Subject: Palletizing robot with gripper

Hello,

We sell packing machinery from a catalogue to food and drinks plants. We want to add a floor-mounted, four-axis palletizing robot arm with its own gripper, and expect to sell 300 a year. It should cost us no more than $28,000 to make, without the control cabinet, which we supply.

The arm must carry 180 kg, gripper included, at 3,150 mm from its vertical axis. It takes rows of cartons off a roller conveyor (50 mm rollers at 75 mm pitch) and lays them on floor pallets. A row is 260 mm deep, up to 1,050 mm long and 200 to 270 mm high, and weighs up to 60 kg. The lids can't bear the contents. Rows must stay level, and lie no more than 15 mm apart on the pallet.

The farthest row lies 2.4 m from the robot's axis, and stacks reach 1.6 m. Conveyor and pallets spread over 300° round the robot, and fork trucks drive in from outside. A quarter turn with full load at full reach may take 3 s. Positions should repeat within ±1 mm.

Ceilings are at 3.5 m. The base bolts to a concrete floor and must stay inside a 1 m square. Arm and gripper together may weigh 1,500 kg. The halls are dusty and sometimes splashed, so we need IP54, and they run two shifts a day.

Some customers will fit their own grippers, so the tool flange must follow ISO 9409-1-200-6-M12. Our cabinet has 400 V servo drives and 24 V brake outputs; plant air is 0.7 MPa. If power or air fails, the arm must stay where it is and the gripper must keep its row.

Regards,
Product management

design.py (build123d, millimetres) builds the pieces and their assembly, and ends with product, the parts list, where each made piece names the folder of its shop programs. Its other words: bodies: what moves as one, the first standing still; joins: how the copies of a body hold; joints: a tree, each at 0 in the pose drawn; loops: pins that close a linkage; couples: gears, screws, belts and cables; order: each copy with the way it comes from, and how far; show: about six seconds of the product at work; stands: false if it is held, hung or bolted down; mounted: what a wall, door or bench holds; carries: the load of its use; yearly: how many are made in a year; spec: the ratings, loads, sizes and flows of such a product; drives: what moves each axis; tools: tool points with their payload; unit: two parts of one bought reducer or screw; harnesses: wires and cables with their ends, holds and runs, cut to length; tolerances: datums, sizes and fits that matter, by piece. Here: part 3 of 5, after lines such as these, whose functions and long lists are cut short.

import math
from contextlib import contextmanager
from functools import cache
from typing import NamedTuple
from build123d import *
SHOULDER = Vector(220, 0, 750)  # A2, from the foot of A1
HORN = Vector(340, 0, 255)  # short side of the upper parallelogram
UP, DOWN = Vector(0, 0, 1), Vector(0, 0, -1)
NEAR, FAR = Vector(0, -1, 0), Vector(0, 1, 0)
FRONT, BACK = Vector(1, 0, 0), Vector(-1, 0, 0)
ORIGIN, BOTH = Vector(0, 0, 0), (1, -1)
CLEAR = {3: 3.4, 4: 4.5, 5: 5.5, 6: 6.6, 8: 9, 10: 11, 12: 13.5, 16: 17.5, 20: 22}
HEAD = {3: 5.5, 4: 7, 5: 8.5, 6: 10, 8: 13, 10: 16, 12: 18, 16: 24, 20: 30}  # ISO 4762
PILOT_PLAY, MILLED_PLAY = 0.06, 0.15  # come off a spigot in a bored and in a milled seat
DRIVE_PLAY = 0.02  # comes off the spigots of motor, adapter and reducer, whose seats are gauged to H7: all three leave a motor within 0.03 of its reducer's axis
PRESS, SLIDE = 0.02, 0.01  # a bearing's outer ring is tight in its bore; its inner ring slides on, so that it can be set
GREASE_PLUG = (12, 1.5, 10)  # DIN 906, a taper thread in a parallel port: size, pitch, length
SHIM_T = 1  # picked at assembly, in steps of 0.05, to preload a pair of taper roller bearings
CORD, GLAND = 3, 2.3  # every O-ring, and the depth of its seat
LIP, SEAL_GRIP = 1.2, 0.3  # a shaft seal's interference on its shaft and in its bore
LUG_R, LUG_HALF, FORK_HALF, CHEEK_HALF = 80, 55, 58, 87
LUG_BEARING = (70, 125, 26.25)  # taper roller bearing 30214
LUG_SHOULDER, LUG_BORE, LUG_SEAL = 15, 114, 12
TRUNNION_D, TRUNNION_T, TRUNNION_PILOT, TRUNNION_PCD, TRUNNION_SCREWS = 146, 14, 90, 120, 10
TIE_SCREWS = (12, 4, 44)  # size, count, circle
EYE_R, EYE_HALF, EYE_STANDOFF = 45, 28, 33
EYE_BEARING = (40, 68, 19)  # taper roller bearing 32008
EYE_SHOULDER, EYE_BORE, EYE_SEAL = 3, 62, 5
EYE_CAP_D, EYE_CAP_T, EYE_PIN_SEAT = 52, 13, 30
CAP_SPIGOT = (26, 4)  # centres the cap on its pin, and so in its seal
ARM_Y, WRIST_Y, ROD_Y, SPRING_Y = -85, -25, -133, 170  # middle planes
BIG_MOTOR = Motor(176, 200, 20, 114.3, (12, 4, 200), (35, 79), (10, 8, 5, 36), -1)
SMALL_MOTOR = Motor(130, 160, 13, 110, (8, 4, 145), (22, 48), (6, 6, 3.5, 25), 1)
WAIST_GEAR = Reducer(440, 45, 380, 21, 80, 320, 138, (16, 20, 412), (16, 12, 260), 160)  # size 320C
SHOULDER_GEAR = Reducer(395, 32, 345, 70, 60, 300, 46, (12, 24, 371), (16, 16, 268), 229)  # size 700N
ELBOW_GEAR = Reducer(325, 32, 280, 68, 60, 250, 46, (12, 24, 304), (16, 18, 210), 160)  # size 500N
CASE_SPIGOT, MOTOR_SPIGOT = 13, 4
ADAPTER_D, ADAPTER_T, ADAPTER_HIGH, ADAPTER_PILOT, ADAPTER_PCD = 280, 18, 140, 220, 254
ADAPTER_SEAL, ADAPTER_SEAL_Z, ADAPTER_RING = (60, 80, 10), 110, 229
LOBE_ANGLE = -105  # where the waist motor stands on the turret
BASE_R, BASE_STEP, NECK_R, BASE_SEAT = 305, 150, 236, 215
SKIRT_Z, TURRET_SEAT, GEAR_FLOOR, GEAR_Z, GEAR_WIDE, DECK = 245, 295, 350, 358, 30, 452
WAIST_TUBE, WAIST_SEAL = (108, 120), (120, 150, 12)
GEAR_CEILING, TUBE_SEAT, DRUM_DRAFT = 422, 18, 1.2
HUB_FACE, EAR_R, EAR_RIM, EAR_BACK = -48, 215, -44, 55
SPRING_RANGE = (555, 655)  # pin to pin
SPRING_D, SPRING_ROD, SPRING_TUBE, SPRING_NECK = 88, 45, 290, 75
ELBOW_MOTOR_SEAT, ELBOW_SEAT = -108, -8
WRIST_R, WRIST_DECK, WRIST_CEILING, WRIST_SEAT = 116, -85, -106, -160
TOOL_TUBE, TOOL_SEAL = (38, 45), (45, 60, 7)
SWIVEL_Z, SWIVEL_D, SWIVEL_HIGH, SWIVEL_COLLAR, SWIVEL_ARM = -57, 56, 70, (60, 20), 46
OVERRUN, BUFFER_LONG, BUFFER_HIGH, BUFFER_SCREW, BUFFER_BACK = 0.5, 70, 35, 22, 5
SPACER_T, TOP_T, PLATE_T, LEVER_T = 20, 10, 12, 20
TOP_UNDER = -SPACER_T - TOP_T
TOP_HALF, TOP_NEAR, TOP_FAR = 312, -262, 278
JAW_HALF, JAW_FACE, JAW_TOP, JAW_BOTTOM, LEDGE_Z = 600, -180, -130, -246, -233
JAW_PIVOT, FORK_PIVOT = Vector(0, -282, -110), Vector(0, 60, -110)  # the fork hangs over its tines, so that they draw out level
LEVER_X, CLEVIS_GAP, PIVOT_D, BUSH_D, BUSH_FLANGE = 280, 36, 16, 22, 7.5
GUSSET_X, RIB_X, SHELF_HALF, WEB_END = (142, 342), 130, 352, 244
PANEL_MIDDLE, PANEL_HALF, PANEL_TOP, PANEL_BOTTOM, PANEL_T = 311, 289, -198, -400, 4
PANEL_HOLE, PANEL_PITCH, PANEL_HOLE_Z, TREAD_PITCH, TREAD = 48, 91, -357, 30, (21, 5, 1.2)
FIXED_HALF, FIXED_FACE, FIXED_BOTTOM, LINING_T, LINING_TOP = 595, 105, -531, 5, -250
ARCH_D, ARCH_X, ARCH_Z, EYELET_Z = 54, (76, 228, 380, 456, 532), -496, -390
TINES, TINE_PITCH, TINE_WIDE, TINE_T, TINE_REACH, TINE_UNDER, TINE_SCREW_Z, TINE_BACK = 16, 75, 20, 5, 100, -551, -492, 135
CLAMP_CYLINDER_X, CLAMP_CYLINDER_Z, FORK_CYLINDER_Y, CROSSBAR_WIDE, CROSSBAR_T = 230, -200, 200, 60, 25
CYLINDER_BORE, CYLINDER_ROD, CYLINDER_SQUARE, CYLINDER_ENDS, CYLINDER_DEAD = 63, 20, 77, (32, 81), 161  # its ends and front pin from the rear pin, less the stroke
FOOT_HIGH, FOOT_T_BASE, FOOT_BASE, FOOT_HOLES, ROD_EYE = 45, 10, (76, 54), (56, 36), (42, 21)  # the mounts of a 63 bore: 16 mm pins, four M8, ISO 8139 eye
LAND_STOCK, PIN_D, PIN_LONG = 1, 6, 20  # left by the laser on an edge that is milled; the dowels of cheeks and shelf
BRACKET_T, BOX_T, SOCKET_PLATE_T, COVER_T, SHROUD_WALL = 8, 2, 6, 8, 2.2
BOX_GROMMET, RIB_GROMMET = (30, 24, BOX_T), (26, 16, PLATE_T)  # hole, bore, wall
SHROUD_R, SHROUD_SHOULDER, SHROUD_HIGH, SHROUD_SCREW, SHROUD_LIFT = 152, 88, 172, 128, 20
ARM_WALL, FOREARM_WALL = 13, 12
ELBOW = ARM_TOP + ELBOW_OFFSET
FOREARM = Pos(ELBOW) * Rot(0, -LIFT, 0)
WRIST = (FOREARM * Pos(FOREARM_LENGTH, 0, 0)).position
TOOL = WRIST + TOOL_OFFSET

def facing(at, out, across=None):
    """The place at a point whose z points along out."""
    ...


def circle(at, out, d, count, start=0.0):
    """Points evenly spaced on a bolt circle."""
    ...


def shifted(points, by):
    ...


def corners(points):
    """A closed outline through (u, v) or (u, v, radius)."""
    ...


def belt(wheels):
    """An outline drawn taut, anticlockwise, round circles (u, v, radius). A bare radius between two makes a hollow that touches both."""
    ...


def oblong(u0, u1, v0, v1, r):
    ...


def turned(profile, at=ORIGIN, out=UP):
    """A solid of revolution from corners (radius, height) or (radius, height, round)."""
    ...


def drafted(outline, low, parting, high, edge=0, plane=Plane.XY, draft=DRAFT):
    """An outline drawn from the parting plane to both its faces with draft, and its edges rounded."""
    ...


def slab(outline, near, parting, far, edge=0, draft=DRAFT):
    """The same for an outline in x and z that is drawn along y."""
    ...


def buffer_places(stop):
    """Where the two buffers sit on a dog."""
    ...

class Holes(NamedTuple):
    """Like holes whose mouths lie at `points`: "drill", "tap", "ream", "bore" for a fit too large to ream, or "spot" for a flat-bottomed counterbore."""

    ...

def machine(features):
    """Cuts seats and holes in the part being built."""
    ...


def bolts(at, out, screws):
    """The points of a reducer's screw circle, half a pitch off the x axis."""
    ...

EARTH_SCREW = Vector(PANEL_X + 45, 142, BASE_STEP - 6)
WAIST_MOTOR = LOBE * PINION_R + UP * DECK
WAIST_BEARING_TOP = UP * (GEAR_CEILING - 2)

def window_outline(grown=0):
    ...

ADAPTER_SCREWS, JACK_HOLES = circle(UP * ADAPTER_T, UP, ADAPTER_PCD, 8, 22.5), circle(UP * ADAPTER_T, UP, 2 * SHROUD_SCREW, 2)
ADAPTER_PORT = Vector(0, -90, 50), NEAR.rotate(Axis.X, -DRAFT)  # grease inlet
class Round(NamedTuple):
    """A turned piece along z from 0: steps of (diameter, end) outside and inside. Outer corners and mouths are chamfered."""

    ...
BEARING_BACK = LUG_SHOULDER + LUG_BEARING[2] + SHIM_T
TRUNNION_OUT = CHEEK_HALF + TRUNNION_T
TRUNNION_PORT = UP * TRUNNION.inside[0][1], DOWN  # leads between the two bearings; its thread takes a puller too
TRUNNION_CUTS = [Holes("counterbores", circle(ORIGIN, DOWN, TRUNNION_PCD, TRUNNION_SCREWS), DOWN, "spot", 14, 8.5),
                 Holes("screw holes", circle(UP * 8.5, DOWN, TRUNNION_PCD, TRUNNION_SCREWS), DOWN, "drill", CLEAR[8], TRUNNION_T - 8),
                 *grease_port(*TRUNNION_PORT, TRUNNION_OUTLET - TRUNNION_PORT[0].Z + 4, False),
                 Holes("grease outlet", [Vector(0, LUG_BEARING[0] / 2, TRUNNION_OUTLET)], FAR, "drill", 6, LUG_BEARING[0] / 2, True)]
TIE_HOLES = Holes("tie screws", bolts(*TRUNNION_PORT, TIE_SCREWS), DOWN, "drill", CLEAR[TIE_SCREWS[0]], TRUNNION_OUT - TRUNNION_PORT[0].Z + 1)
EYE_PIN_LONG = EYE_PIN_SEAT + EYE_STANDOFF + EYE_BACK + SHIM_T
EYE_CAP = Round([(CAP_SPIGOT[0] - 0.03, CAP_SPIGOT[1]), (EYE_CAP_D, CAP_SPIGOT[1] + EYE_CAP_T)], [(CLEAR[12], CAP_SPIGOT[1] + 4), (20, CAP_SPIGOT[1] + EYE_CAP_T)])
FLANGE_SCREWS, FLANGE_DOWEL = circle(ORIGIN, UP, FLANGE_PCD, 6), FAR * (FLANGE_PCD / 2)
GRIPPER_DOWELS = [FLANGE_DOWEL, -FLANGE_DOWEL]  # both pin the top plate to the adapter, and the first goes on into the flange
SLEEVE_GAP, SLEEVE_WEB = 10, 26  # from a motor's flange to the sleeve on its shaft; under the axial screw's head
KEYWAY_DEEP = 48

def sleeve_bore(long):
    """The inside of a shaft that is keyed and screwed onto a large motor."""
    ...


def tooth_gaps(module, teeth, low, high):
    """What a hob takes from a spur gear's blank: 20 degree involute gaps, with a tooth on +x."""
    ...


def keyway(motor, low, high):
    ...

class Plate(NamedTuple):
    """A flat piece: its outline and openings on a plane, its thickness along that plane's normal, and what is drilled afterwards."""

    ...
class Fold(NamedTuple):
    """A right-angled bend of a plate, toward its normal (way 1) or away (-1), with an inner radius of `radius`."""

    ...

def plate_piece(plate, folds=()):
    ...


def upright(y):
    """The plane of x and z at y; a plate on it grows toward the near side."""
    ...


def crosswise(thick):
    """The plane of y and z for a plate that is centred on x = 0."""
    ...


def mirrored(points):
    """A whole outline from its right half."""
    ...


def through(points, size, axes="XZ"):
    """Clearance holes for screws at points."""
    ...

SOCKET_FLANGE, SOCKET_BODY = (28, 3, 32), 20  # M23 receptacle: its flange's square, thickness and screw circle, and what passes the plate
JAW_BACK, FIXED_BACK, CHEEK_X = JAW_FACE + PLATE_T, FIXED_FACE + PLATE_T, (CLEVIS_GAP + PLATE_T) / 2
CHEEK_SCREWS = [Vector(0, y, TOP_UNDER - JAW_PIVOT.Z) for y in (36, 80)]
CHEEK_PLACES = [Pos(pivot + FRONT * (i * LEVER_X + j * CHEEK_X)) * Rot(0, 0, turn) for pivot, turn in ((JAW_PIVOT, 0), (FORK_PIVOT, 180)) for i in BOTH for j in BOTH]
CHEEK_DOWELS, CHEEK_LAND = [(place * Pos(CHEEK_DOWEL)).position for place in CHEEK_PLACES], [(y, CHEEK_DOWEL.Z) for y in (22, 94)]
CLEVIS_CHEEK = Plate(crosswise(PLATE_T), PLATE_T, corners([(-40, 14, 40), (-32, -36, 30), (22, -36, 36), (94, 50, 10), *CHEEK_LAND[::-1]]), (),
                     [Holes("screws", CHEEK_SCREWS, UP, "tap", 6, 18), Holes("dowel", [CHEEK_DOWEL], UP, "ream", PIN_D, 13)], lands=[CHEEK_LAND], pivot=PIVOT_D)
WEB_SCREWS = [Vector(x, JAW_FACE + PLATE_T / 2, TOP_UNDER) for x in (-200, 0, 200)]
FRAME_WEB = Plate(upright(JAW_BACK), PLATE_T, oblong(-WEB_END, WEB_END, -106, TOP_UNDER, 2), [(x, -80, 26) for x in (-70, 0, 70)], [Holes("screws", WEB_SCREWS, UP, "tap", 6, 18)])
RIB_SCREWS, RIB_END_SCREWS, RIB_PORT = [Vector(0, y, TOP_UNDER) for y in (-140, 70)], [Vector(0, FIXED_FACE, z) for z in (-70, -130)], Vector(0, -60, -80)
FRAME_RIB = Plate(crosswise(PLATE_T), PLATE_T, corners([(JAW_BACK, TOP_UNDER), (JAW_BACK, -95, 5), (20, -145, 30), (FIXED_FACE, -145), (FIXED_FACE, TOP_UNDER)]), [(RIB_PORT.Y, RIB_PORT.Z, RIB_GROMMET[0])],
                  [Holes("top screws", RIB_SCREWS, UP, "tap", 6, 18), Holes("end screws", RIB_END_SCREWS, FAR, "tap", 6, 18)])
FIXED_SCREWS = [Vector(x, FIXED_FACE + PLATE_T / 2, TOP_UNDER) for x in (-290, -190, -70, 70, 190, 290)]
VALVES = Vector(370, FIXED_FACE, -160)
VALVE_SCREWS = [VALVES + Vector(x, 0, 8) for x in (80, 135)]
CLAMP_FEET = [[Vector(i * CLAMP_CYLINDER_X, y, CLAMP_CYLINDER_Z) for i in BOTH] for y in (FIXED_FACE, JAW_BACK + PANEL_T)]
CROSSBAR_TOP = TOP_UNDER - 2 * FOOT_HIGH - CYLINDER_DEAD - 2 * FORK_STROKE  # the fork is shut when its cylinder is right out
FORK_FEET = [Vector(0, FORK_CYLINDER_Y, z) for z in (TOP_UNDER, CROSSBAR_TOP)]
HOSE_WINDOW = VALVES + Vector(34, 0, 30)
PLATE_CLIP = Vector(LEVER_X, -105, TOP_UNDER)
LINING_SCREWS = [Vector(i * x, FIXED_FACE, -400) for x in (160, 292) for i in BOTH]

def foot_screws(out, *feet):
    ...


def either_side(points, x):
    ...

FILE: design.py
FIXED_JAW = Plate(upright(FIXED_BACK), PLATE_T, corners(mirrored([(FIXED_HALF, FIXED_BOTTOM, 3), (FIXED_HALF, -145, 5), (TOP_HALF, -50, 5), (TOP_HALF, TOP_UNDER)])),
                  through(either_side(RIB_END_SCREWS, RIB_X), 6) + [(HOSE_WINDOW.X, HOSE_WINDOW.Z, 54)] + [(i * ARCH_X[-1], z, 13) for i in BOTH for z in (ARCH_Z, EYELET_Z)],
                  [Holes("top screws", FIXED_SCREWS, UP, "tap", 6, 18), Holes("valves and lining", VALVE_SCREWS + LINING_SCREWS, NEAR, "tap", 6, PLATE_T + 3),
                   Holes("foot screws", foot_screws(NEAR, *CLAMP_FEET[0]), NEAR, "tap", 8, PLATE_T + 3)],
                  [oblong(i * LEVER_X - 22, i * LEVER_X + 22, FORK_PIVOT.Z - 40, FORK_PIVOT.Z + 44, 8) for i in BOTH])  # the fork's levers pass these windows
ARCHES = [corner for x in ARCH_X for corner in ((x - ARCH_D / 2, FIXED_BOTTOM), (x - ARCH_D / 2, ARCH_Z + ARCH_D / 2, ARCH_D / 2 - 1), (x + ARCH_D / 2, ARCH_Z + ARCH_D / 2, ARCH_D / 2 - 1), (x + ARCH_D / 2, FIXED_BOTTOM))]
JAW_LINING = Plate(upright(FIXED_FACE), LINING_T, corners(mirrored([*ARCHES, (FIXED_HALF, FIXED_BOTTOM, 3), (FIXED_HALF, LINING_TOP, 3)])),
                   [(i * ARCH_X[-1], EYELET_Z, ARCH_D) for i in BOTH] + [(p.X, p.Z, 10.6) for p in LINING_SCREWS])
TOP_SCREWS = [*((place * Pos(screw)).position for place in CHEEK_PLACES for screw in CHEEK_SCREWS), *WEB_SCREWS, *either_side(RIB_SCREWS, RIB_X), *FIXED_SCREWS]
TOP_PLATE = Plate(Plane.XY.offset(TOP_UNDER), TOP_T, oblong(-TOP_HALF, TOP_HALF, TOP_NEAR, TOP_FAR, 3),
                  [(0, 0, 60), *((i * LEVER_X, y, 11) for i in BOTH for y in (-246, -208)), *through(TOP_SCREWS, 6, "XY"), *through(FLANGE_SCREWS, 12, "XY")],
                  [Holes("foot screws", foot_screws(DOWN, FORK_FEET[0]), DOWN, "tap", 8, TOP_T + 3), Holes("cheek dowels", CHEEK_DOWELS, DOWN, "ream", PIN_D, TOP_T + 1),
                   Holes("clip screw", [PLATE_CLIP], DOWN, "tap", 6, TOP_T + 3), Holes("dowel holes", shifted(GRIPPER_DOWELS, DOWN * SPACER_T), UP, "ream", 12, TOP_T + 1)])

JAW_ROW = -210  # the line of screws through panels and jaw plate
LEVER_REACH = JAW_FACE - JAW_PIVOT.Y
JAW_LEVER_SCREWS = [Vector(0, JAW_FACE, z) for z in (-184, JAW_ROW)]
JAW_LEVER_LAND = [(LEVER_REACH, -60), (LEVER_REACH, -113)]
JAW_LEVER = Plate(crosswise(LEVER_T), LEVER_T, corners([(30, 33, 30), (-33, 33, 32), (-33, -34, 60), (70, -113, 40), *JAW_LEVER_LAND[::-1], (76, -60, 20), (34, -22, 30)]), (),
                  [Holes("screws", [p - JAW_PIVOT for p in JAW_LEVER_SCREWS], FAR, "tap", 8, 22)], lands=[JAW_LEVER_LAND], pivot=BUSH_D)
GUSSET_TOP_SCREW, GUSSET_BACK_SCREW = Vector(0, -240, JAW_TOP), Vector(0, JAW_FACE, JAW_ROW)
GUSSET = Plate(crosswise(PLATE_T), PLATE_T, corners([(TOP_NEAR, JAW_TOP), (TOP_NEAR, JAW_TOP - 16, 5), (-208, LEDGE_Z + 5.5, 3), (JAW_FACE, LEDGE_Z + 5.5), (JAW_FACE, JAW_TOP)]),
               [(-212, -153, 20), (-203, -186, 22)], [Holes("shelf screw", [GUSSET_TOP_SCREW], UP, "tap", 6, 18), Holes("jaw screw", [GUSSET_BACK_SCREW], FAR, "tap", 6, 18)])
SHELF_EDGE_SCREWS = [Vector(x, JAW_FACE + PLATE_T / 2, JAW_TOP) for x in (-210, -70, 70, 210)]
SHELF_SCREWS = SHELF_EDGE_SCREWS + [p for x in GUSSET_X for p in either_side([GUSSET_TOP_SCREW], x)]
SHELF_DOWELS = [Vector(i * x, JAW_FACE + PLATE_T / 2, JAW_TOP) for x in (CLAMP_CYLINDER_X, 335) for i in BOTH]
JAW_SHELF = Plate(Plane.XY.offset(JAW_TOP), TOP_T, corners(mirrored([(LEVER_X - 42, TOP_NEAR, 2), (LEVER_X - 42, -222, 6), (LEVER_X + 48, -222, 6), (LEVER_X + 48, TOP_NEAR, 2),
                                                                  (SHELF_HALF, TOP_NEAR, 2), (SHELF_HALF, JAW_BACK, 2)])), through(SHELF_SCREWS, 6, "XY") + [(i * 55, -215, 11) for i in BOTH],
                  [Holes("dowels", SHELF_DOWELS, DOWN, "ream", PIN_D, TOP_T + 1)])
PANEL_ROW = [Vector(i * x, JAW_BACK, JAW_ROW) for x in (256, PANEL_MIDDLE - GUSSET_X[0]) for i in BOTH]
TREAD_SCREWS = [Vector(i * (PANEL_MIDDLE + p.X), p.Y, p.Z) for i in BOTH for p in PANEL_ROW[:3]]
LEDGE_SCREWS = [Vector(i * 150, JAW_FACE, LEDGE_Z) for i in BOTH]
JAW_PLATE = Plate(upright(JAW_BACK), PLATE_T, corners(mirrored([(JAW_HALF, JAW_BOTTOM, 2), (JAW_HALF, -201, 3), (368, JAW_TOP, 10)])),
                  through(either_side(JAW_LEVER_SCREWS, LEVER_X), 8) + through([p for x in GUSSET_X for p in either_side([GUSSET_BACK_SCREW], x)], 6) + through(either_side(LEDGE_SCREWS, PANEL_MIDDLE), 5),
                  [Holes("shelf screws", SHELF_EDGE_SCREWS, UP, "tap", 6, 18), Holes("shelf dowels", SHELF_DOWELS, UP, "ream", PIN_D, 13), Holes("panel screws", TREAD_SCREWS, FAR, "tap", 6, PLATE_T + 3),
                   Holes("foot screws", shifted(foot_screws(FAR, *CLAMP_FEET[1]), NEAR * PANEL_T), FAR, "tap", 8, PLATE_T + 3)])
FOOT_ROWS = [[Vector(i * FOOT_HOLES[0] / 2, JAW_BACK, CLAMP_CYLINDER_Z + j * FOOT_HOLES[1] / 2) for i in BOTH] for j in BOTH]  # a foot stands half on a packer, half on a panel
FOOT_PACKER = Plate(upright(JAW_BACK + PANEL_T), PANEL_T, oblong(-FOOT_BASE[0] / 2 - 2, FOOT_BASE[0] / 2 + 2, PANEL_TOP + 1, CLAMP_CYLINDER_Z + FOOT_BASE[1] / 2 + 3, 3), through(FOOT_ROWS[0], 8))
TREAD_PANEL = Plate(upright(JAW_BACK + PANEL_T), PANEL_T, oblong(-PANEL_HALF, PANEL_HALF, PANEL_BOTTOM, PANEL_TOP, 0),
                    [*((k * PANEL_PITCH, PANEL_HOLE_Z, PANEL_HOLE) for k in range(-2, 3)), *through(PANEL_ROW, 6), *through(LEDGE_SCREWS, 5),
                     *through(either_side(FOOT_ROWS[1], PANEL_MIDDLE - CLAMP_CYLINDER_X), 8), *((i * (PANEL_MIDDLE - LEVER_X), JAW_ROW, 8.4) for i in BOTH)])
TREADS = [(x, z, 45 if (i + j) % 2 else -45) for i in range(18) for j in range(5) for x, z in [((i - 8.5) * TREAD_PITCH, JAW_BOTTOM - 16 - j * TREAD_PITCH)]
          if all(math.dist((x, z), hole[:2]) > hole[2] / 2 + 16 for hole in TREAD_PANEL.openings)]

TINE_SCREWS = [Vector((k - (TINES - 1) / 2) * TINE_PITCH, TINE_BACK, TINE_SCREW_Z) for k in range(TINES)]
BAR_SCREWS, CROSSBAR_SCREWS = [Vector(0, TINE_BACK + LEVER_T, z) for z in (-487, -513)], [FORK_FEET[1] + Vector(0, y, -CROSSBAR_T) for y in (-14, 14)]
BAR_FACE, CROSSBAR_STEP = TINE_BACK + LEVER_T - FORK_PIVOT.Y, CROSSBAR_TOP - CROSSBAR_T - FORK_PIVOT.Z
BAR_LAND, CROSSBAR_LAND = [(BAR_FACE, -415), (BAR_FACE, -363)], [(114, CROSSBAR_STEP), (170, CROSSBAR_STEP)]
FORK_LEVER = Plate(crosswise(LEVER_T), LEVER_T,
                   corners([(102, 8, 50), (14, 33, 40), (-33, 33, 32), (-33, -33, 32), (64, -33, 8), (64, -270, 60), (BAR_FACE + 3, -335, 20), (BAR_FACE + 3, -360), *BAR_LAND[::-1], (136, -415, 5),
                            (136, -345, 60), (170, CROSSBAR_STEP - 32, 20), *CROSSBAR_LAND[::-1], (112, CROSSBAR_STEP - 5), (102, CROSSBAR_STEP - 5, 8)]), (),
                   [Holes("bar screws", [p - FORK_PIVOT for p in BAR_SCREWS], NEAR, "tap", 8, 18), Holes("crossbar screws", [p - FORK_PIVOT for p in CROSSBAR_SCREWS], UP, "tap", 8, 18)],
                   lands=[BAR_LAND, CROSSBAR_LAND], pivot=BUSH_D)
TINE_KNEE = TINE_UNDER + TINE_T + 8
TINE = Plate(upright(TINE_BACK), TINE_T, corners(mirrored([(TINE_WIDE / 2, TINE_KNEE), (TINE_WIDE / 2, TINE_SCREW_Z + 15, 4)])), [(0, TINE_SCREW_Z, CLEAR[8])])
TINE_FOLDS = [Fold((-TINE_WIDE / 2, TINE_KNEE), (TINE_WIDE / 2, TINE_KNEE), TINE_REACH - TINE_T - 8, 8)]


class Bar(NamedTuple):
    """A length of flat bar along x."""

    middle: Vector
    size: tuple
    drilled: list


JAW_LEDGE = Bar(Vector(0, JAW_FACE - 12.5, LEDGE_Z), (2 * JAW_HALF, 25, 10), [Holes("screws", either_side(LEDGE_SCREWS, PANEL_MIDDLE), FAR, "tap", 5, 16)])
TINE_BAR = Bar(Vector(0, TINE_BACK + LEVER_T / 2, -500), (1170, LEVER_T, 50),
               [Holes("tine screws", TINE_SCREWS, NEAR, "tap", 8, LEVER_T + 3), Holes("lever screws", either_side(BAR_SCREWS, LEVER_X), FAR, "drill", CLEAR[8], LEVER_T + 1)])
CROSSBAR = Bar(FORK_FEET[1] + DOWN * (CROSSBAR_T / 2), (2 * LEVER_X + 30, CROSSBAR_WIDE, CROSSBAR_T),
               [Holes("foot screws", foot_screws(UP, FORK_FEET[1]), UP, "tap", 8, CROSSBAR_T + 3), Holes("lever screws", either_side(CROSSBAR_SCREWS, LEVER_X), DOWN, "drill", CLEAR[8], CROSSBAR_T + 1)])


def bar_piece(bar):
    with BuildPart() as piece:
        with Locations(bar.middle):
            Box(*bar.size)
        machine(bar.drilled)
    return piece.part


def make_top_plate():
    return plate_piece(TOP_PLATE)


def make_frame_web():
    return plate_piece(FRAME_WEB)


def make_frame_rib():
    return plate_piece(FRAME_RIB)


def make_clevis_cheek():
    return plate_piece(CLEVIS_CHEEK)


def make_fixed_jaw():
    return plate_piece(FIXED_JAW)


def make_jaw_lining():
    return plate_piece(JAW_LINING)


def make_jaw_lever():
    return plate_piece(JAW_LEVER)


def make_jaw_plate():
    return plate_piece(JAW_PLATE)


def make_jaw_shelf():
    return plate_piece(JAW_SHELF)


def make_gusset():
    return plate_piece(GUSSET)


def make_foot_packer():
    return plate_piece(FOOT_PACKER)


def make_jaw_ledge():
    return bar_piece(JAW_LEDGE)


def make_tread_panel():
    long, wide, high = TREAD
    tread = drafted(belt([(side * (long - wide) / 2, 0, wide / 2 + high) for side in BOTH]), 0, 0, high, draft=45)
    with BuildPart() as panel:
        add(plate_piece(TREAD_PANEL))
        for lift, mode in ((PANEL_T, Mode.ADD), (0, Mode.SUBTRACT)):  # the pattern is embossed, not rolled
            add([TREAD_PANEL.plane.location * Pos(x, z, lift) * Rot(0, 0, turn) * tread for x, z, turn in TREADS], mode=mode)
    return panel.part


def make_fork_lever():
    return plate_piece(FORK_LEVER)


def make_tine_bar():
    return bar_piece(TINE_BAR)


def make_crossbar():
    return bar_piece(CROSSBAR)


def make_tine():
    return plate_piece(TINE, TINE_FOLDS)


# ================================================================ bought parts
STANDING = (Align.CENTER, Align.CENTER, Align.MIN)
KEY = {3: 2.5, 4: 3, 5: 4, 6: 5, 8: 6, 10: 8, 12: 10, 16: 14, 20: 17}
WASHERS = {6: (6.4, 12, 1.6), 8: (8.4, 24, 2), 12: (13, 24, 2.5), 16: (17, 30, 3)}
PIVOT_SHIM, EYE_SHIM, SEALING_WASHER = (70.1, 89.8, SHIM_T), (40.1, 49.8, SHIM_T), (8.2, 14, 1)  # DIN 988 and DIN 7603
TOOTHED_WASHERS = {6: (6.4, 11, 0.7), 8: (8.4, 15, 0.8)}  # DIN 6797 A
LOCK_NUTS = {12: (18, 10.8, 14.4)}
LEVER_PIN, FOOT_PIN = (PIVOT_D, 60, 12, 18), (16, 40, 12, 18)  # ISO 7379: shoulder, its length, thread, its length
# The motor's bearings place the pinion. Its foot floats 1.3 mm each way in the rollers of an NU205, whose inner ring has no rib.
PINION_BEARING, IDLER_BEARING = (25, 31.5, 52, 15), (20, 27, 42, 12)  # NU205 and 6004: bore, inner ring, outside, width
SHROUD_POST = (6, SHROUD_LIFT + SHROUD_SHOULDER - ADAPTER_T, 10)  # thread, length, stud
PIVOT_SEAL, ROD_END_SEAL = (TRUNNION_PILOT, LUG_BEARING[1], LUG_SEAL), (EYE_CAP_D, EYE_BEARING[1], EYE_SEAL)
TOOL_MESH = WRIST_DECK - SMALL_MOTOR.shaft[1] - WRIST_SEAT
RUNNING = 0.05  # radial play inside bought units
ENCODER_LONG, BRAKE_LONG, SPRING_STUD, SPRING_ROD_LONG, BELLOWS_LONG = 42, 45, 18, 365, 247
SOCKET_MOUTH, SOCKET_BACK = (UP * 16, UP), (DOWN * 14, DOWN)
CLIP_LEG, VALVE_SIZE, GROMMET_FLANGE = 2, (150, 45, 80), (37, 2.2)


def ring_piece(*profile):
    with BuildPart() as ring:
        add(turned(profile))
    return ring.part


def hexagon(flats, low, high, mode=Mode.ADD):
    add(Solid.extrude(Face(corners([(p.X, p.Y) for p in circle(ORIGIN, UP, flats / math.cos(math.pi / 6), 6)])), UP * (high - low)).moved(Pos(0, 0, low)), mode=mode)


def stub(at, out, d, long, bore=0):
    """A round neck that ends at a point, with a shallow mouth."""
    return turned([(0, -long), (d / 2, -long), (d / 2, 0), *([(bore / 2, 0), (bore / 2, -3), (0, -3)] if bore else [(0, 0)])], at, out)


def make_screw(d, long):
    with BuildPart() as screw:
        add(turned([(0, -long), (d / 2 - 0.5, -long), (d / 2, 0.5 - long), (d / 2, 0), (HEAD[d] / 2, 0), (HEAD[d] / 2, 0.9 * d), (HEAD[d] / 2 - 0.1 * d, d), (0, d)]))
        hexagon(KEY[d], 0.45 * d, d, Mode.SUBTRACT)
    return screw.part


def make_set_screw(d, long):
    with BuildPart() as screw:
        add(turned([(0, -long), (d / 2 - 0.6, -long), (d / 2, 0.6 - long), (d / 2, 0), (0, 0)]))
        hexagon(d / 2, -0.4 * long, 0, Mode.SUBTRACT)
    return screw.part


def make_button_screw(d, long):
    with BuildPart() as screw:
        add(turned([(0, -long), (d / 2 - 0.6, -long), (d / 2, 0.6 - long), (d / 2, 0), (0.875 * d, 0), (0.875 * d, 0.08 * d), (0.7 * d, 0.42 * d, d / 2), (0.35 * d, 0.55 * d), (0, 0.55 * d)]))
        hexagon(KEY[d] - 1, 0.2 * d, d, Mode.SUBTRACT)
    return screw.part


def make_grease_plug():
    d, pitch, long = GREASE_PLUG
    with BuildPart() as plug:
        with Locations((0, 0, -long / 2)):  # the thread tapers 1:16
            Cone(d / 2 - long / 64, d / 2 + long / 64, long)
        chamfer(plug.edges().group_by(Axis.Z)[0] + plug.edges().group_by(Axis.Z)[-1], 0.6 * pitch)
        with BuildSketch():
            RegularPolygon(d / 4, 6, major_radius=False)
        extrude(amount=-long / 2, mode=Mode.SUBTRACT)
    return plug.part


def make_shoulder_screw(d, long, thread, tip):
    with BuildPart() as screw:
        r, top = d / 2 - 0.01, long + thread - 2
        add(turned([(0, -tip), (thread / 2, -tip), (thread / 2, 0), (r, 0), (r, long), (0.75 * d, long), (0.75 * d, top, 1), (0, top)]))
        hexagon(d / 2, long + 3, top, Mode.SUBTRACT)
    return screw.part


def make_lock_nut(d):
    flats, high, top = LOCK_NUTS[d]
    with BuildPart() as nut:
        hexagon(flats, 0, high)
        add(turned([(0, 1), (0.47 * flats, 1), (0.47 * flats, top, 1.2), (0, top)]))
        Cylinder(d / 2, top, align=STANDING, mode=Mode.SUBTRACT)
    return nut.part


def make_plain_ring(bore, outside, wide):
    return ring_piece((bore / 2, 0), (outside / 2, 0), (outside / 2, wide), (bore / 2, wide))


def make_toothed_washer(bore, outside, thick):
    with BuildPart() as washer:
        add(make_plain_ring(bore, outside, thick))
        with PolarLocations(outside / 2, 8):  # its teeth are twisted, and drawn pressed flat
            Box((outside - bore) / 2, bore / 4, thick, align=STANDING, mode=Mode.SUBTRACT)
    return washer.part


def ball_row(bore, outside, wide, play=0, mode=Mode.ADD):
    with Locations((0, 0, wide / 2)):
        Torus((bore + outside) / 4, (outside - bore) / 8 + play, mode=mode)


def make_inner_ring(bore, race, outside, wide):
    with BuildPart() as ring:
        add(make_plain_ring(bore, race, wide))
        ball_row(bore, outside, wide, RUNNING, Mode.SUBTRACT)
    return ring.part


def make_outer_ring(bore, race, outside, wide):
    with BuildPart() as ring:
        add(make_plain_ring(race + 0.6, outside, wide))
        ball_row(bore, outside, wide)  # balls and cage are one with it
    return ring.part


def make_roller_ring(bore, race, outside, wide):
    with BuildPart() as ring:
        add(make_plain_ring((race + outside) / 2, outside, wide))
        with Locations((0, 0, 0.2 * wide)):  # rollers and cage are one with it
            add(make_plain_ring(race + RUNNING, outside - 5, 0.6 * wide))
    return ring.part


def make_dowel(d, long):
    return ring_piece((0, 0), (0.4 * d, 0), (d / 2, d / 10), (d / 2, long - d / 10), (0.4 * d, long), (0, long))


def make_standoff(d, long, stud):
    with BuildPart() as post:
        hexagon(HEAD[d], 0, long)
        add(stub(DOWN * stud, DOWN, d, stud))
        add(stub(UP * long, UP, d, 2 * d), mode=Mode.SUBTRACT)
    return post.part


def make_clinch_nut(d, shank, body):
    return ring_piece((d / 2, -0.9), (shank / 2, -0.9), (shank / 2, 0), (body / 2, 0), (body / 2, 2), (d / 2, 2))


def make_bearing_cup(bore, outside, wide):
    r, h = bore / 2, (outside - bore) / 2
    return ring_piece((r + 0.58 * h, 0), (r + h, 0, 1), (r + h, 0.8 * wide), (r + 0.86 * h, 0.8 * wide))


def make_bearing_cone(bore, outside, wide):
    """The inner ring of a taper roller bearing with its row of rollers."""
    r, h = bore / 2, (outside - bore) / 2
    return ring_piece((r, 0.06 * wide), (r + 0.25 * h, 0.06 * wide), (r + 0.25 * h, 0.18 * wide), (r + 0.615 * h - 0.03, 0.1 * wide),
                      (r + 0.86 * h - 0.03, 0.8 * wide), (r + 0.45 * h, 0.88 * wide), (r + 0.45 * h, wide), (r, wide, 1))


def make_lip_seal(bore, outside, wide):
    shape = [(0.2, 0), (1, 0), (1, 0.9), (0.94, 1), (0.76, 1), (0.72, 0.3), (0.36, 0.3), (0.36, 0.95), (0.2, 0.95), (0, 0.72)]
    lip, rim = (bore - LIP) / 2, (outside + SEAL_GRIP) / 2
    return ring_piece(*((lip + a * (rim - lip), b * wide) for a, b in shape))


def make_v_ring(bore, outside, high):
    r, lip = bore / 2 - SEAL_GRIP, outside / 2
    return ring_piece((r, 2), (r + 1.5, 2), (lip - 0.6, -0.2), (lip, 0.4), (r + 2, 3), (lip - 1, 3), (lip - 1.5, high), (r, high))


def make_o_ring(bore):
    with BuildPart() as ring:
        Torus((bore + CORD) / 2, CORD / 2)
    return ring.part


def make_grommet(hole, bore, wall):
    r, lip = hole / 2, 0.6
    return ring_piece((bore / 2, 2, 1), (r + 3, 2, 1), (r + 3, 0), (r, 0), (r, -wall), (r + lip, -wall), (r + lip, -wall - 2, 1), (bore / 2, -wall - 2, 1))


def make_window_grommet():
    """Edge trim of U-section, laid round a window of the forearm."""
    half, lip = FOREARM_WALL / 2 + 0.5, 3
    with BuildPart() as grommet:
        for grown, high, mode in ((4, half + lip, Mode.ADD), (5, half, Mode.SUBTRACT), (-2.4, half, Mode.ADD), (-2.4 - lip, half + lip, Mode.SUBTRACT)):
            with BuildSketch(Plane.XZ):
                add(Face(window_outline(grown)))
            extrude(amount=high, both=True, mode=mode)
        fillet(grommet.edges().group_by(Axis.Y)[0] + grommet.edges().group_by(Axis.Y)[-1], 2)
    return grommet.part


def make_box_grommet():
    (hole, bore, wall), (outside, lip) = BOX_GROMMET, GROMMET_FLANGE
    with BuildPart() as grommet:
        with Locations((0, 0, lip / 2), (0, 0, -wall - lip / 2)):
            Cylinder(outside / 2, lip)
        fillet(grommet.edges(), 0.4 * lip)
        with Locations((0, 0, -wall / 2)):
            Cylinder(hole / 2, wall)
            Cylinder(bore / 2, wall + 2 * lip, mode=Mode.SUBTRACT)
        fillet(grommet.edges().filter_by(GeomType.CIRCLE).filter_by(lambda e: abs(e.radius - bore / 2) < 0.01), 0.2 * lip)
    return grommet.part


def make_buffer(stop):
    with BuildPart() as buffer:  # without the cells of its honeycomb
        Box(stop.pad, BUFFER_LONG, BUFFER_HIGH, align=STANDING)
        mouths = [Vector(0, side * BUFFER_SCREW, BUFFER_HIGH) for side in BOTH]
        machine([Holes("heads", mouths, UP, "spot", 11, BUFFER_HIGH - BUFFER_BACK), Holes("screws", mouths, UP, "drill", CLEAR[6], BUFFER_HIGH)])
    return buffer.part


def clip_eye(d):
    """The middle of a P-clip's loop, from its screw hole."""
    return Vector(-d / 2 - 9, 0, d / 2 + 2.8)


def make_p_clip(d):
    eye = clip_eye(d)
    with BuildPart() as clip:
        with BuildSketch(Plane.XZ):
            with Locations((eye.X, eye.Z)):
                Circle(eye.Z)
                Circle(d / 2, mode=Mode.SUBTRACT)
            add(Face(oblong(eye.X, 7.5, 0, CLIP_LEG, 0)))
        extrude(amount=7.5, both=True)
        Cylinder(3.2, 3 * CLIP_LEG, mode=Mode.SUBTRACT)
    return clip.part


def make_receptacle():
    """An M23 receptacle. The harness is crimped into it from behind, and the controller's plug screws onto its M23 x 1 thread."""
    square, thick, screw_circle = SOCKET_FLANGE
    with BuildPart() as receptacle:
        with BuildSketch():
            RectangleRounded(square, square, 2)
            with PolarLocations(screw_circle / 2, 4, 45):
                Circle(1.6, mode=Mode.SUBTRACT)
        extrude(amount=thick)
        add([stub(UP * 22, UP, 23, 20), stub(*SOCKET_BACK, SOCKET_BODY, SOCKET_BACK[0].length)])
        add(stub(UP * 22, UP, 20, 12), mode=Mode.SUBTRACT)
    return receptacle.part


def make_bulkhead(barrel, bore):
    """A hose union or an M12 socket that screws into a plate by its M20 x 1.5 thread."""
    with BuildPart() as bulkhead:
        hexagon(24, 0, 5)
        add([stub(*SOCKET_MOUTH, barrel, SOCKET_MOUTH[0].length, bore), stub(*SOCKET_BACK, SOCKET_BODY, SOCKET_BACK[0].length)])
    return bulkhead.part


SWIVEL_SCREWS = [(way * (TOOL_TUBE[1] - PILOT_PLAY) / 2 + DOWN * 12, way) for way in (FAR.rotate(Axis.Z, 30 * side) for side in BOTH)]  # their tips
SWIVEL_IN = {"signal": Vector(-12, 0, SWIVEL_HIGH + 12), "air": Vector(12, 0, SWIVEL_HIGH + 12)}
SWIVEL_OUT = DOWN * 4, DOWN


def make_swivel_rotor():
    bore, collar, deep = TOOL_TUBE[1] / 2, SWIVEL_COLLAR[0] / 2, SWIVEL_COLLAR[1]
    with BuildPart() as rotor:
        add(turned([(0, 0), (bore, 0), (bore, -deep), (collar, -deep), (collar, 7, 1), (15, 7), (15, 20), (20, 20), (20, SWIVEL_HIGH - 10), (0, SWIVEL_HIGH - 10)]))
        add(stub(*SWIVEL_OUT, 24, 4))
        machine([Holes("set screw", [at + out * 8], out, "drill", 6, 10) for at, out in SWIVEL_SCREWS])
    return rotor.part


def make_swivel_housing():
    r, neck, drum, top = SWIVEL_D / 2, 15 + RUNNING, 20 + RUNNING, SWIVEL_HIGH - 10 + RUNNING
    with BuildPart() as housing:
        add(turned([(neck, 8), (r, 8), (r, SWIVEL_HIGH, 2), (0, SWIVEL_HIGH), (0, top), (drum, top), (drum, 20 - RUNNING), (neck, 20 - RUNNING)]))
        add([stub(port, UP, 14, 12) for port in SWIVEL_IN.values()])
        with BuildSketch(Plane.XY.offset(10)):  # torque arm
            add(Face(oblong(-SWIVEL_ARM - 10, 4 - r, -10, 10, 3)))
            with Locations((-SWIVEL_ARM, 0)):
                SlotOverall(11, 8.5, mode=Mode.SUBTRACT)
        extrude(amount=3)
    return housing.part


# ---------------------------------------------------------------- servo motors: the flange lies on z = 0, the shaft points down
def power_socket(motor):
    return Vector(motor.side * 42, motor.square / 2 + 22, motor.long - 75)


def encoder_socket(motor):
    return Vector(motor.side * 34, motor.square / 2 - 8, motor.long + ENCODER_LONG / 2)


def rotor_bearing(motor):
    return motor.shaft[0] + 2 * RUNNING, 2 * motor.shaft[0] + 2, motor.flange - 3


def make_motor_housing(motor):
    half, seat, wide = motor.square / 2, rotor_bearing(motor)[1] / 2, rotor_bearing(motor)[2]
    groove, rear = motor.screws[2] / math.sqrt(8) - motor.screws[0], motor.long - BRAKE_LONG
    quarter = [(half, -groove, 3), (half, groove, 3), (groove, groove, motor.screws[0] - 1)]
    fluted = corners([(*tuple(Vector(u, v).rotate(Axis.Z, 90 * k))[:2], r) for k in range(4) for u, v, r in quarter])
    socket = power_socket(motor)
    with BuildPart() as housing:
        add(drafted(oblong(-half, half, -half, half, 14), 0, 0, motor.flange, draft=0))
        add(drafted(fluted, 0, 0, rear, draft=0))
        with BuildSketch(Plane.XY.offset(rear)):
            RegularPolygon(half - 5, 8, major_radius=False, rotation=22.5)
        extrude(amount=BRAKE_LONG)
        chamfer(housing.faces().sort_by(Axis.Z)[-1].edges(), 4)
        add(stub(DOWN * MOTOR_SPIGOT, DOWN, motor.pilot - DRIVE_PLAY, MOTOR_SPIGOT))
        add(slab(oblong(-28, 28, socket.Z - 28, socket.Z + 28, 6), half, half, half + 44, 4))
        add(stub(socket, FRONT * motor.side, 26, 16, 22))
        shaft = motor.shaft[0] / 2 + 1
        add(turned([(0, -5), (shaft, -5), (shaft, 3), (seat, 3), (seat, motor.flange), (0.43 * motor.square, motor.flange), (0.43 * motor.square, motor.long - wide),
                    (seat, motor.long - wide), (seat, motor.long), (0, motor.long)]), mode=Mode.SUBTRACT)
        machine([Holes("flange", bolts(ORIGIN, DOWN, motor.screws), DOWN, "drill", CLEAR[motor.screws[0]], motor.flange)])
    return housing.part


def make_motor_stator(motor):
    bore, outside, low, high = 0.27 * motor.square + 1, 0.43 * motor.square, motor.flange + 2, motor.long - BRAKE_LONG - 2
    return ring_piece((bore, low + 14), (bore + 3, low + 14), (bore + 3, low, 5), (outside - 5, low, 5), (outside - 5, low + 14), (outside, low + 14),
                      (outside, high - 14), (outside - 5, high - 14), (outside - 5, high, 5), (bore + 3, high, 5), (bore + 3, high - 14), (bore, high - 14))


def make_key(motor):
    wide, high, deep, long = motor.key
    with BuildPart() as key:
        with BuildSketch(Plane.YZ.offset(motor.shaft[0] / 2 - deep)):
            with Locations((0, -SLEEVE_GAP - 6 - long / 2)):
                SlotOverall(long, wide, rotation=90)
        extrude(amount=high)
    return key.part


def make_motor_rotor(motor):
    r, core, low, high = motor.shaft[0] / 2, 0.27 * motor.square, motor.flange + 16, motor.long - BRAKE_LONG - 16
    with BuildPart() as rotor:
        add(turned([(0, -motor.shaft[1]), (r, -motor.shaft[1], 1), (r, low), (core, low), (core, high), (r, high), (r, motor.long - 1), (5, motor.long - 1),
                    (5, motor.long + 20), (0, motor.long + 20)]))
        add(make_key(motor), mode=Mode.SUBTRACT)
        machine([Holes("shaft end", [DOWN * motor.shaft[1]], DOWN, "drill", 8, 19)])
    return rotor.part


def make_motor_brake(motor):
    r, outside, low, high = motor.shaft[0] / 2 + 0.5, 0.36 * motor.square, motor.long - BRAKE_LONG, motor.long - rotor_bearing(motor)[2]
    return ring_piece((r, low), (outside, low), (outside, low + 4), (outside - 8, low + 4), (outside - 8, low + 9), (outside, low + 9), (outside, high), (r, high))


def make_motor_encoder(motor):
    socket = encoder_socket(motor)
    with BuildPart() as encoder:
        add(turned([(5.5, 0), (50, 0), (49, ENCODER_LONG, 5), (0, ENCODER_LONG), (0, 22), (5.5, 22)], UP * motor.long))
        add(slab(oblong(-20, 20, socket.Z - 15, socket.Z + 15, 5), 40, 40, socket.Y + 16, 3))
        add(stub(socket, FRONT * motor.side, 20, 16, 16))
    return encoder.part


# ---------------------------------------------------------------- cycloidal reducers
def reducer_inside(gear):
    """The radius of the main bearings' seats, and the width of one bearing or disc."""
    return gear.carrier / 2 - 4, (gear.back + gear.thick) / 4


def output_seal(gear):
    return gear.carrier, gear.carrier + 20, 10


def carrier_holes(gear):
    return Holes("carrier", bolts(UP * gear.output, UP, gear.carrier_screws), UP, "drill", gear.carrier_screws[0], gear.output - gear.thick - 1.5)


def make_reducer_case(gear):
    (seat, wide), pilot, nose = reducer_inside(gear), (gear.pilot - DRIVE_PLAY) / 2, gear.thick + 12
    with BuildPart() as case:
        add(turned([(seat, -gear.back), (pilot - 9, -gear.back), (pilot - 9, -CASE_SPIGOT), (pilot, -CASE_SPIGOT, 0.5), (pilot, 0), (gear.flange / 2, 0), (gear.flange / 2, gear.thick, 1),
                    (pilot, gear.thick), (pilot, nose), (seat + 14, nose), (seat + 14, gear.thick), (seat, gear.thick), (seat, gear.thick - wide),
                    (seat - 5, gear.thick - wide), (seat - 5, wide - gear.back), (seat, wide - gear.back)]))
        if gear in (SHOULDER_GEAR, ELBOW_GEAR):  # end shield round the input gear
            add(turned([(gear.bore / 2, -3.5), (pilot - 9, -3.5), (pilot - 9, 0), (seat, 0), (seat, -0.5), (gear.bore / 2, -0.5)], DOWN * gear.back))
        machine([Holes("flange", bolts(ORIGIN, DOWN, gear.case_screws), DOWN, "drill", CLEAR[gear.case_screws[0]], gear.thick)])
    return case.part


def make_reducer_carrier(gear):
    (seat, wide), bore, rim = reducer_inside(gear), gear.bore / 2, (gear.carrier - DRIVE_PLAY) / 2
    hub = seat - wide - RUNNING
    with BuildPart() as carrier:
        add(turned([(bore, -gear.back), (hub, -gear.back), (hub, wide - gear.back), (bore + wide, wide - gear.back), (bore + wide, gear.thick - wide),
                    (hub, gear.thick - wide), (hub, gear.thick + 0.5), (rim, gear.thick + 0.5), (rim, gear.output, 1), (bore, gear.output),
                    (bore, gear.thick + 0.1), (bore + 3, gear.thick + 0.1), (bore + 3, gear.thick - 4.1), (bore, gear.thick - 4.1)]))
        machine([carrier_holes(gear)])
    return carrier.part


def make_main_bearing(gear):
    seat, wide = reducer_inside(gear)
    shape = [(0, 0), (0.3, 0), (0.3, 0.2), (0.7, 0.2), (0.7, 0), (1, 0), (1, 1), (0.7, 1), (0.7, 0.8), (0.3, 0.8), (0.3, 1), (0, 1)]
    return ring_piece(*((seat - a * wide, b * wide) for a, b in shape))


def make_cycloid_disc(gear):
    seat, wide = reducer_inside(gear)
    with BuildPart() as disc:
        with BuildSketch():
            with Locations((2, 0)):
                Circle(seat - 7.3)
            Circle(gear.bore / 2 + wide, mode=Mode.SUBTRACT)
        extrude(amount=wide - 0.5)
    return disc.part


def make_input_gear(long):
    """A reducer's own input gear, bored for the motor."""
    with BuildPart() as gear:  # without its teeth
        add(Round([(SHOULDER_GEAR.bore - 1, 28), (40, long - 85), (ADAPTER_SEAL[0], long)], sleeve_bore(long)).solid())
        keyway(BIG_MOTOR, long - KEYWAY_DEEP, long)
    return gear.part

def make_centre_gear(gear, module, teeth, low, wide, bearing, top):
    """The input of a hollow reducer. Its hub runs in the carrier and its journal in a ball bearing in the casting; z runs away from the output."""
    hub, tip, high = gear.bore / 2 - RUNNING, module * (teeth + 2) / 2, low + wide
    journal, collar, shoulder = (bearing[0] - SLIDE) / 2, bearing[1] / 2 - 0.5, top - bearing[3]
    with BuildPart() as wheel:
        add(turned([(hub - 5, -gear.thick), (hub + 2.5, -gear.thick), (hub + 2.5, 4 - gear.thick), (hub, 4 - gear.thick), (hub, gear.back + 0.2), (hub + 8, gear.back + 0.2),
                    (hub + 8, low + 8), (tip - 6 * module, low + 8), (tip - 6 * module, low), (tip, low), (tip, high), (collar, high), (collar, shoulder),
                    (journal, shoulder), (journal, top, 1), (hub - 5, top)]))
        add(tooth_gaps(module, teeth, low, high), mode=Mode.SUBTRACT)
    return wheel.part


# ---------------------------------------------------------------- gas springs and air
def make_spring_tube():
    r, rod = SPRING_D / 2, SPRING_ROD / 2 + RUNNING
    shut, out = (pins - 2 * SPRING_NECK - SPRING_ROD_LONG + piston for pins, piston in zip(SPRING_RANGE, (0, 20)))
    with BuildPart() as tube:
        add(turned([(0, -SPRING_STUD), (10, -SPRING_STUD), (10, 0), (r, 0), (r, SPRING_TUBE, 3), (rod, SPRING_TUBE), (rod, out), (r - 8, out), (r - 8, shut), (0, shut)]))
        add([stub(Vector(r + long, 0, 18), FRONT, d, long + 2) for d, long in ((18, 8), (11, 20))])  # charging valve
    return tube.part


def make_spring_rod():
    r, end = SPRING_ROD / 2, SPRING_ROD_LONG
    return ring_piece((0, -SPRING_STUD), (10, -SPRING_STUD), (10, 0), (r, 0), (r, end - 20), (SPRING_D / 2 - 8.1, end - 20), (SPRING_D / 2 - 8.1, end), (0, end))


def make_bellows():
    folds = [(57 if k % 2 else 47, 14 + k * (BELLOWS_LONG - 28) / 10) for k in range(11)]
    band = [(47, 1), (49, 1), (49, 9), (47, 9)]
    return ring_piece((SPRING_ROD / 2, 0), (47, 0), *band, *((r, z, 6) for r, z in folds), (47, BELLOWS_LONG), (45, BELLOWS_LONG),
                      *((r - 2, z, 6) for r, z in folds[::-1]), (45, 8), (SPRING_ROD / 2, 8))


def cylinder_ports(stroke):
    """The mouths of a cylinder's two fittings and of its sensor's socket."""
    side, rear, front = CYLINDER_SQUARE / 2, CYLINDER_ENDS[0], CYLINDER_ENDS[1] + stroke
    return [Vector(side + 16, 0, rear + 9), Vector(side + 16, 0, front - 9), Vector(side + 12, 20, (rear + front) / 2)]


def pin_eye(toward):
    """The eye at either end of an air cylinder."""
    r, wide, way = ROD_EYE[0] / 2, ROD_EYE[1], math.copysign(1, toward)
    return plate_piece(Plate(crosswise(wide), wide, corners(mirrored([(13, toward), (r, 8 * way, r), (r, -r * way, r - 1)])), [(0, 0, FOOT_PIN[0] + 0.08)]))


def make_cylinder_body(stroke):
    half, bore, rod, rear, front = CYLINDER_SQUARE / 2, CYLINDER_BORE / 2, CYLINDER_ROD / 2 + RUNNING, CYLINDER_ENDS[0], CYLINDER_ENDS[1] + stroke
    *ports, sensor = cylinder_ports(stroke)
    with BuildPart() as body:
        add([pin_eye(rear + 1), drafted(oblong(-half, half, -half, half, 9), rear, rear, front, draft=0)])
        add([*(stub(port, FRONT, 13, 17) for port in ports), stub(sensor, FRONT, 10, 13)])
        add(turned([(0, rear + 16), (bore, rear + 16), (bore, rear + 32 + stroke), (rod, rear + 32 + stroke), (rod, front), (0, front)]), mode=Mode.SUBTRACT)
    return body.part


def make_cylinder_rod(stroke):
    piston, r, low, shut = CYLINDER_BORE / 2 - 0.1, CYLINDER_ROD / 2, CYLINDER_ENDS[0] + 16, CYLINDER_DEAD + stroke
    with BuildPart() as rod:
        add(pin_eye(-64))
        add(turned([(0, low), (piston, low), (piston, low + 16), (r, low + 16), (r, shut - 60), (0, shut - 60)], DOWN * shut))
    return rod.part


def make_clevis_foot():
    long, wide = FOOT_BASE
    with BuildPart() as foot:
        add(plate_piece(Plate(crosswise(FOOT_PIN[1]), FOOT_PIN[1], corners(mirrored([(wide / 2 - 2, 0), (16, FOOT_HIGH + 17, 15)])), [(0, FOOT_HIGH, FOOT_PIN[0])])))
        Box(ROD_EYE[1] + 1, wide, 2 * FOOT_HIGH, align=STANDING, mode=Mode.SUBTRACT)
        add(plate_piece(Plate(Plane.XY, FOOT_T_BASE, oblong(-long / 2, long / 2, -wide / 2, wide / 2, 4), through(foot_screws(UP, ORIGIN), 8, "XY"))))
    return foot.part


VALVE_PORTS = {name: (VALVES + Vector(x, -VALVE_SIZE[1] - 12, 36), NEAR) for name, x in (
    ("clamp 1", 10), ("clamp sensor", 30), ("clamp 2", 50), ("left clamp 1", 70), ("left clamp 2", 90), ("air", 112), ("signal", 137))}
VALVE_PORTS |= {name: (HOSE_WINDOW + Vector(x, 12, z), FAR) for name, x, z in (("fork 1", -10, 11), ("fork sensor", 14, 0), ("fork 2", -10, -11))}


def make_valve_terminal():
    long, deep, high = VALVE_SIZE
    with BuildPart() as valves:
        with Locations(VALVES):
            Box(long, deep, high - 30, align=(Align.MIN, Align.MAX, Align.MIN))
            Box(24, deep, high, align=(Align.MIN, Align.MAX, Align.MIN))
            with Locations((24, -2, 0), (24, -24, 0)):  # two slim valves on the manifold
                Box(long - 30, 19, high - 3, align=(Align.MIN, Align.MAX, Align.MIN))
        add([stub(*port, 13, 12) for port in VALVE_PORTS.values()])
        add(stub(VALVES + Vector(long - 18, -33.5, high + 10), UP, 18, 14))  # knob of the shut-off valve
        machine([Holes("screws", VALVE_SCREWS, FAR, "drill", CLEAR[6], deep)])
    return valves.part


# ================================================================ copies, bodies, joins and the order of assembly
places, place_of, bodies, joins, benches = {}, {}, {}, [], [[]]


def xyz(point):
    return [round(v, 4) + 0.0 for v in point]


def copy(piece, body, place=Location()):
    places.setdefault(piece, []).append(place)
    name = f"{piece}-{len(places[piece])}"
    place_of[name] = place
    bodies.setdefault(body, []).append(name)
    return name


def put(way, travel, *copies):
    """One step of the assembly."""
    benches[-1].append({"put": list(copies), **({"from": xyz(way), "travel": travel} if benches[-1] else {})})
    return copies[0]


def fit(travel, *copies, beyond=()):
    """A step that comes from the first copy's own +z, or from its -z if the travel is negative. The moves beyond lead on to the outside."""
    way = place_of[copies[0]].z_axis.direction * math.copysign(1, travel)
    if not beyond:
        return put(way, abs(travel), *copies)
    benches[-1].append({"put": list(copies), "path": [xyz(move) for move in (way * abs(travel), *beyond)]})
    return copies[0]


def first(*copies):
    return put(UP, 0, *copies)


def join(how, host, *copies):
    joins.extend([name, host, how] for name in copies)


@contextmanager
def built_aside(name, *path):
    """A group that is put together on a bench, and comes in along a path."""
    benches.append([])
    yield
    steps = benches.pop()
    benches[-1] += [{"group": name, "steps": steps}, {"put": ["@" + name], "path": [xyz(move) for move in path]}]


def screws(body, frame, size, long, points, out, lift=0):
    """Screws whose heads bear `lift` above the points. All go in with threadlocker, but those on toothed washers, which carry the earth."""
    fit(long + 5, *(copy(f"Screw M{size}x{long}", body, frame * facing(p + out * lift, out)) for p in points))


def grease_plug(body, frame, at, out):
    fit(20, copy("Grease plug", body, frame * facing(at + out * GREASE_PLUG[2] / 2, out)))  # it tightens on its taper, half-way in


def buffers(piece, body, frame, stop):
    for place in buffer_places(stop):
        fit(10, copy(piece, body, frame * place))
        screws(body, frame * place, 6, 16, [FAR * (side * BUFFER_SCREW) for side in BOTH], UP, BUFFER_BACK)


def o_ring(body, face, bore, travel):
    """An O-ring under a face, whose z points out of the seat."""
    fit(travel, copy(f"O-ring {bore}", body, face * Pos(0, 0, -GLAND / 2)))


def bearing_pair(kind, casting, body, pin_body, middle):
    """Two taper roller bearings back to back in a lug or an eye, each packed with grease behind a seal."""
    shoulder, half = (LUG_SHOULDER, LUG_HALF) if kind == "Pivot" else (EYE_SHOULDER, EYE_HALF)
    for out in (NEAR, FAR):
        seat = middle * facing(out * shoulder, out)
        join("press", casting, fit(half, copy(f"{kind} bearing cup", body, seat), copy(f"{kind} bearing cone", pin_body, seat)),
             fit(-20, copy(f"{kind} seal", body, middle * facing(out * half, -out))))


def trunnions(pivot, body, frame, middle):
    for (side, out), piece in zip(SIDES.items(), ("Trunnion", "Far trunnion")):
        place = frame * facing(middle + out * TRUNNION_OUT, -out)
        with built_aside(f"{side} {pivot} trunnion", out * 90):
            first(copy(piece, body, place))
            fit(30, copy("Pivot shim", body, place * Pos(0, 0, TRUNNION_OUT - BEARING_BACK)))
        screws(body, frame, 8, 20, circle(middle + out * TRUNNION_OUT, out, TRUNNION_PCD, TRUNNION_SCREWS), out, -TRUNNION_CUTS[0].deep)
        grease_plug(body, place, *TRUNNION_PORT)
    screws(body, place, TIE_SCREWS[0], 80, TIE_HOLES.points, DOWN)  # through the far trunnion, at 125 Nm


def eye_pin(body, face):
    fit(40, copy("Eye pin", body, face * Pos(0, 0, -EYE_PIN_SEAT)))


def eye_cap(body, face):
    seat = face * Pos(0, 0, EYE_PIN_LONG - EYE_PIN_SEAT)
    fit(20, copy("Eye shim", body, seat * Pos(0, 0, -SHIM_T)))
    fit(20, copy("Eye cap", body, seat * Pos(0, 0, -CAP_SPIGOT[1])))
    screws(body, seat, 12, 110, [ORIGIN], UP, EYE_CAP.inside[0][1] - CAP_SPIGOT[1])


def reducer(name, gear, place, case_body, carrier_body, screw, *more, carrier_place=None):
    """Bolts a reducer's case into its casting. Its screws are of class 12.9: M12 at 125 Nm clamp with 55 kN, and M16 at 320 Nm with 110 kN
    (in the forearm, at 260 Nm with 90 kN), so that friction holds the emergency-stop torques, 35 kNm at the shoulder and 24.5 kNm at the elbow."""
    wide = reducer_inside(gear)[1]
    o_ring(case_body, place * Pos(0, 0, -CASE_SPIGOT), gear.pilot - 2 * CORD, 100)
    fit(150, copy(f"{name} reducer case", case_body, place), copy(f"{name} reducer carrier", carrier_body, carrier_place or place),
        *(copy(f"{name} main bearing", case_body, place * Pos(0, 0, z)) for z in (-gear.back, gear.thick - wide)),
        *(copy(f"{name} cycloid disc", carrier_body, place * Pos(0, 0, 2 * wide - gear.back) * Rot(0, turn, 0) * Pos(0, 0, 0.5)) for turn in (0, 180)),
        copy(f"{name} output seal", case_body, place * facing(UP * (gear.thick + 12), DOWN)), *more)
    screws(case_body, place, gear.case_screws[0], screw, bolts(UP * gear.thick, UP, gear.case_screws), UP)


def servo(size, motor, body, rotor_body, place, rotor_place):
    """A motor on the bench with its key. Gives its rotor."""
    rotor = copy(f"{size} motor rotor", rotor_body, rotor_place)
    first(*(copy(f"{size} motor {part}", body, place) for part in ("housing", "stator", "brake", "encoder")), rotor,
          *(copy(f"{size} motor bearing", body, place * Pos(0, 0, z)) for z in (3, motor.long - rotor_bearing(motor)[2])))
    put(rotor_place.x_axis.direction, 12, copy(f"{size} key", rotor_body, rotor_place))
    return rotor


def adapter(axis, body, seat):
    with built_aside(f"{axis} adapter", seat.z_axis.direction * 40):
        casting = first(copy("Motor adapter", body, seat))
        o_ring(body, seat * facing(ORIGIN, DOWN), ADAPTER_RING, 20)
        grease_plug(body, seat, *ADAPTER_PORT)
        join("press", casting, fit(-50, copy("Input seal", body, seat * facing(UP * ADAPTER_SEAL_Z, DOWN))))
    screws(body, seat, 10, 30, ADAPTER_SCREWS, UP)


def large_drive(axis, body, seat, gear, long, motor_turn=0, rotor_turn=0, race=None):
    """Keys and screws a gear onto a large motor, and slides both in through the adapter's seal."""
    flange = seat * Pos(0, 0, ADAPTER_HIGH)
    shaft = flange * Rot(0, 0, rotor_turn)
    with built_aside(f"{axis} motor", seat.z_axis.direction * (long + 60)):
        servo("Large", BIG_MOTOR, body, f"{axis} rotor", flange * Rot(0, 0, motor_turn), shaft)
        sleeve = shaft * Pos(0, 0, -SLEEVE_GAP - long)
        wheel = fit(-80, copy(gear, f"{axis} rotor", sleeve))
        if race:
            join("press", wheel, fit(-20, copy(race, f"{axis} rotor", sleeve)))
        head = sleeve * facing(UP * sleeve_bore(long)[0][1], DOWN)
        fit(long, copy("Sealing washer", f"{axis} rotor", head))
        screws(f"{axis} rotor", head, 8, 40, [ORIGIN], UP, SEALING_WASHER[2])
    screws(body, flange, 12, 40, bolts(UP * BIG_MOTOR.flange, UP, BIG_MOTOR.screws), UP)


def bracket(piece, body, frame, points, out):
    """A harness bracket. Toothed washers cut its coat and bond it to the casting."""
    put(out, 20, copy(piece, body, frame))
    fit(10, *(copy("Toothed washer M8", body, frame * facing(p + out * BRACKET_T, out)) for p in points))
    screws(body, frame, 8, 20, points, out, BRACKET_T + TOOTHED_WASHERS[8][2])


def ball_bearing(name, place, outer_body, inner_body, travel):
    return fit(travel, copy(f"{name} bearing outer ring", outer_body, place), copy(f"{name} bearing inner ring", inner_body, place))


def pivot_bolt(name, size, body, middle, out, *beyond):
    """A shoulder screw through a clevis, with washer and lock nut."""
    fit(size[1] + size[3] + 5, copy(name, body, middle * facing(out * (-size[1] / 2), out)), beyond=beyond)
    fit(25, copy(f"Washer M{size[2]}", body, middle * facing(out * (-size[1] / 2), -out)), beyond=beyond)
    fit(25, copy(f"Lock nut M{size[2]}", body, middle * facing(out * (-size[1] / 2 - WASHERS[size[2]][2]), -out)), beyond=beyond)


FLOOR, FRAME, HAND, GRIP = Location(), Pos(ELBOW), Pos(WRIST), Pos(TOOL)
ROD = Pos(HORN + FAR * ROD_Y) * FOREARM
WAIST_DRIVE, SHOULDER_DRIVE, ELBOW_DRIVE = Pos(WAIST_MOTOR), facing(SHOULDER + FAR * EAR_BACK, FAR), facing(ELBOW + FAR * ELBOW_MOTOR_SEAT, NEAR)
SHOULDER_INPUT = EAR_BACK + ADAPTER_HIGH - SLEEVE_GAP - HUB_FACE + SHOULDER_GEAR.back
ELBOW_INPUT = ELBOW_SEAT - ELBOW_GEAR.back + 28 - ELBOW_MOTOR_SEAT + ADAPTER_HIGH - SLEEVE_GAP
MESH, SIDES = Rot(0, 0, LOBE_ANGLE), {"near": NEAR, "far": FAR}

# ---------------------------------------------------------------- base and waist
first(copy("Base", "base"))  # on an open assembly stand, from under which the waist reducer's screws are driven
join("glue", "Base-1", fit(30, copy("Waist tube", "base", Pos(0, 0, BASE_SEAT - TUBE_SEAT))))  # retaining compound holds and seals it
o_ring("base", Pos(0, 0, BASE_SEAT), WAIST_GEAR.ring, 320)
fit(10, copy("Toothed washer M8", "base", Pos(EARTH_SCREW)))  # on bare metal; the cabinet's earth lead goes between the two washers
fit(10, copy("Washer M8", "base", Pos(EARTH_SCREW + UP * TOOTHED_WASHERS[8][2])))
screws("base", FLOOR, 8, 16, [EARTH_SCREW], UP, TOOTHED_WASHERS[8][2] + WASHERS[8][2])
with built_aside("turret", UP * 320):
    first(copy("Turret", "turret"))
    join("press", "Turret-1", fit(200, copy("Waist tube seal", "turret", facing(UP * (GEAR_CEILING + WAIST_SEAL[2]), DOWN))))
    join("press", "Turret-1", ball_bearing("Waist gear", facing(WAIST_BEARING_TOP, DOWN), "turret", "waist centre gear", 200))
    reducer("Waist", WAIST_GEAR, facing(UP * TURRET_SEAT, DOWN), "turret", "base", 70, copy("Waist centre gear", "waist centre gear", Pos(0, 0, TURRET_SEAT) * MESH))
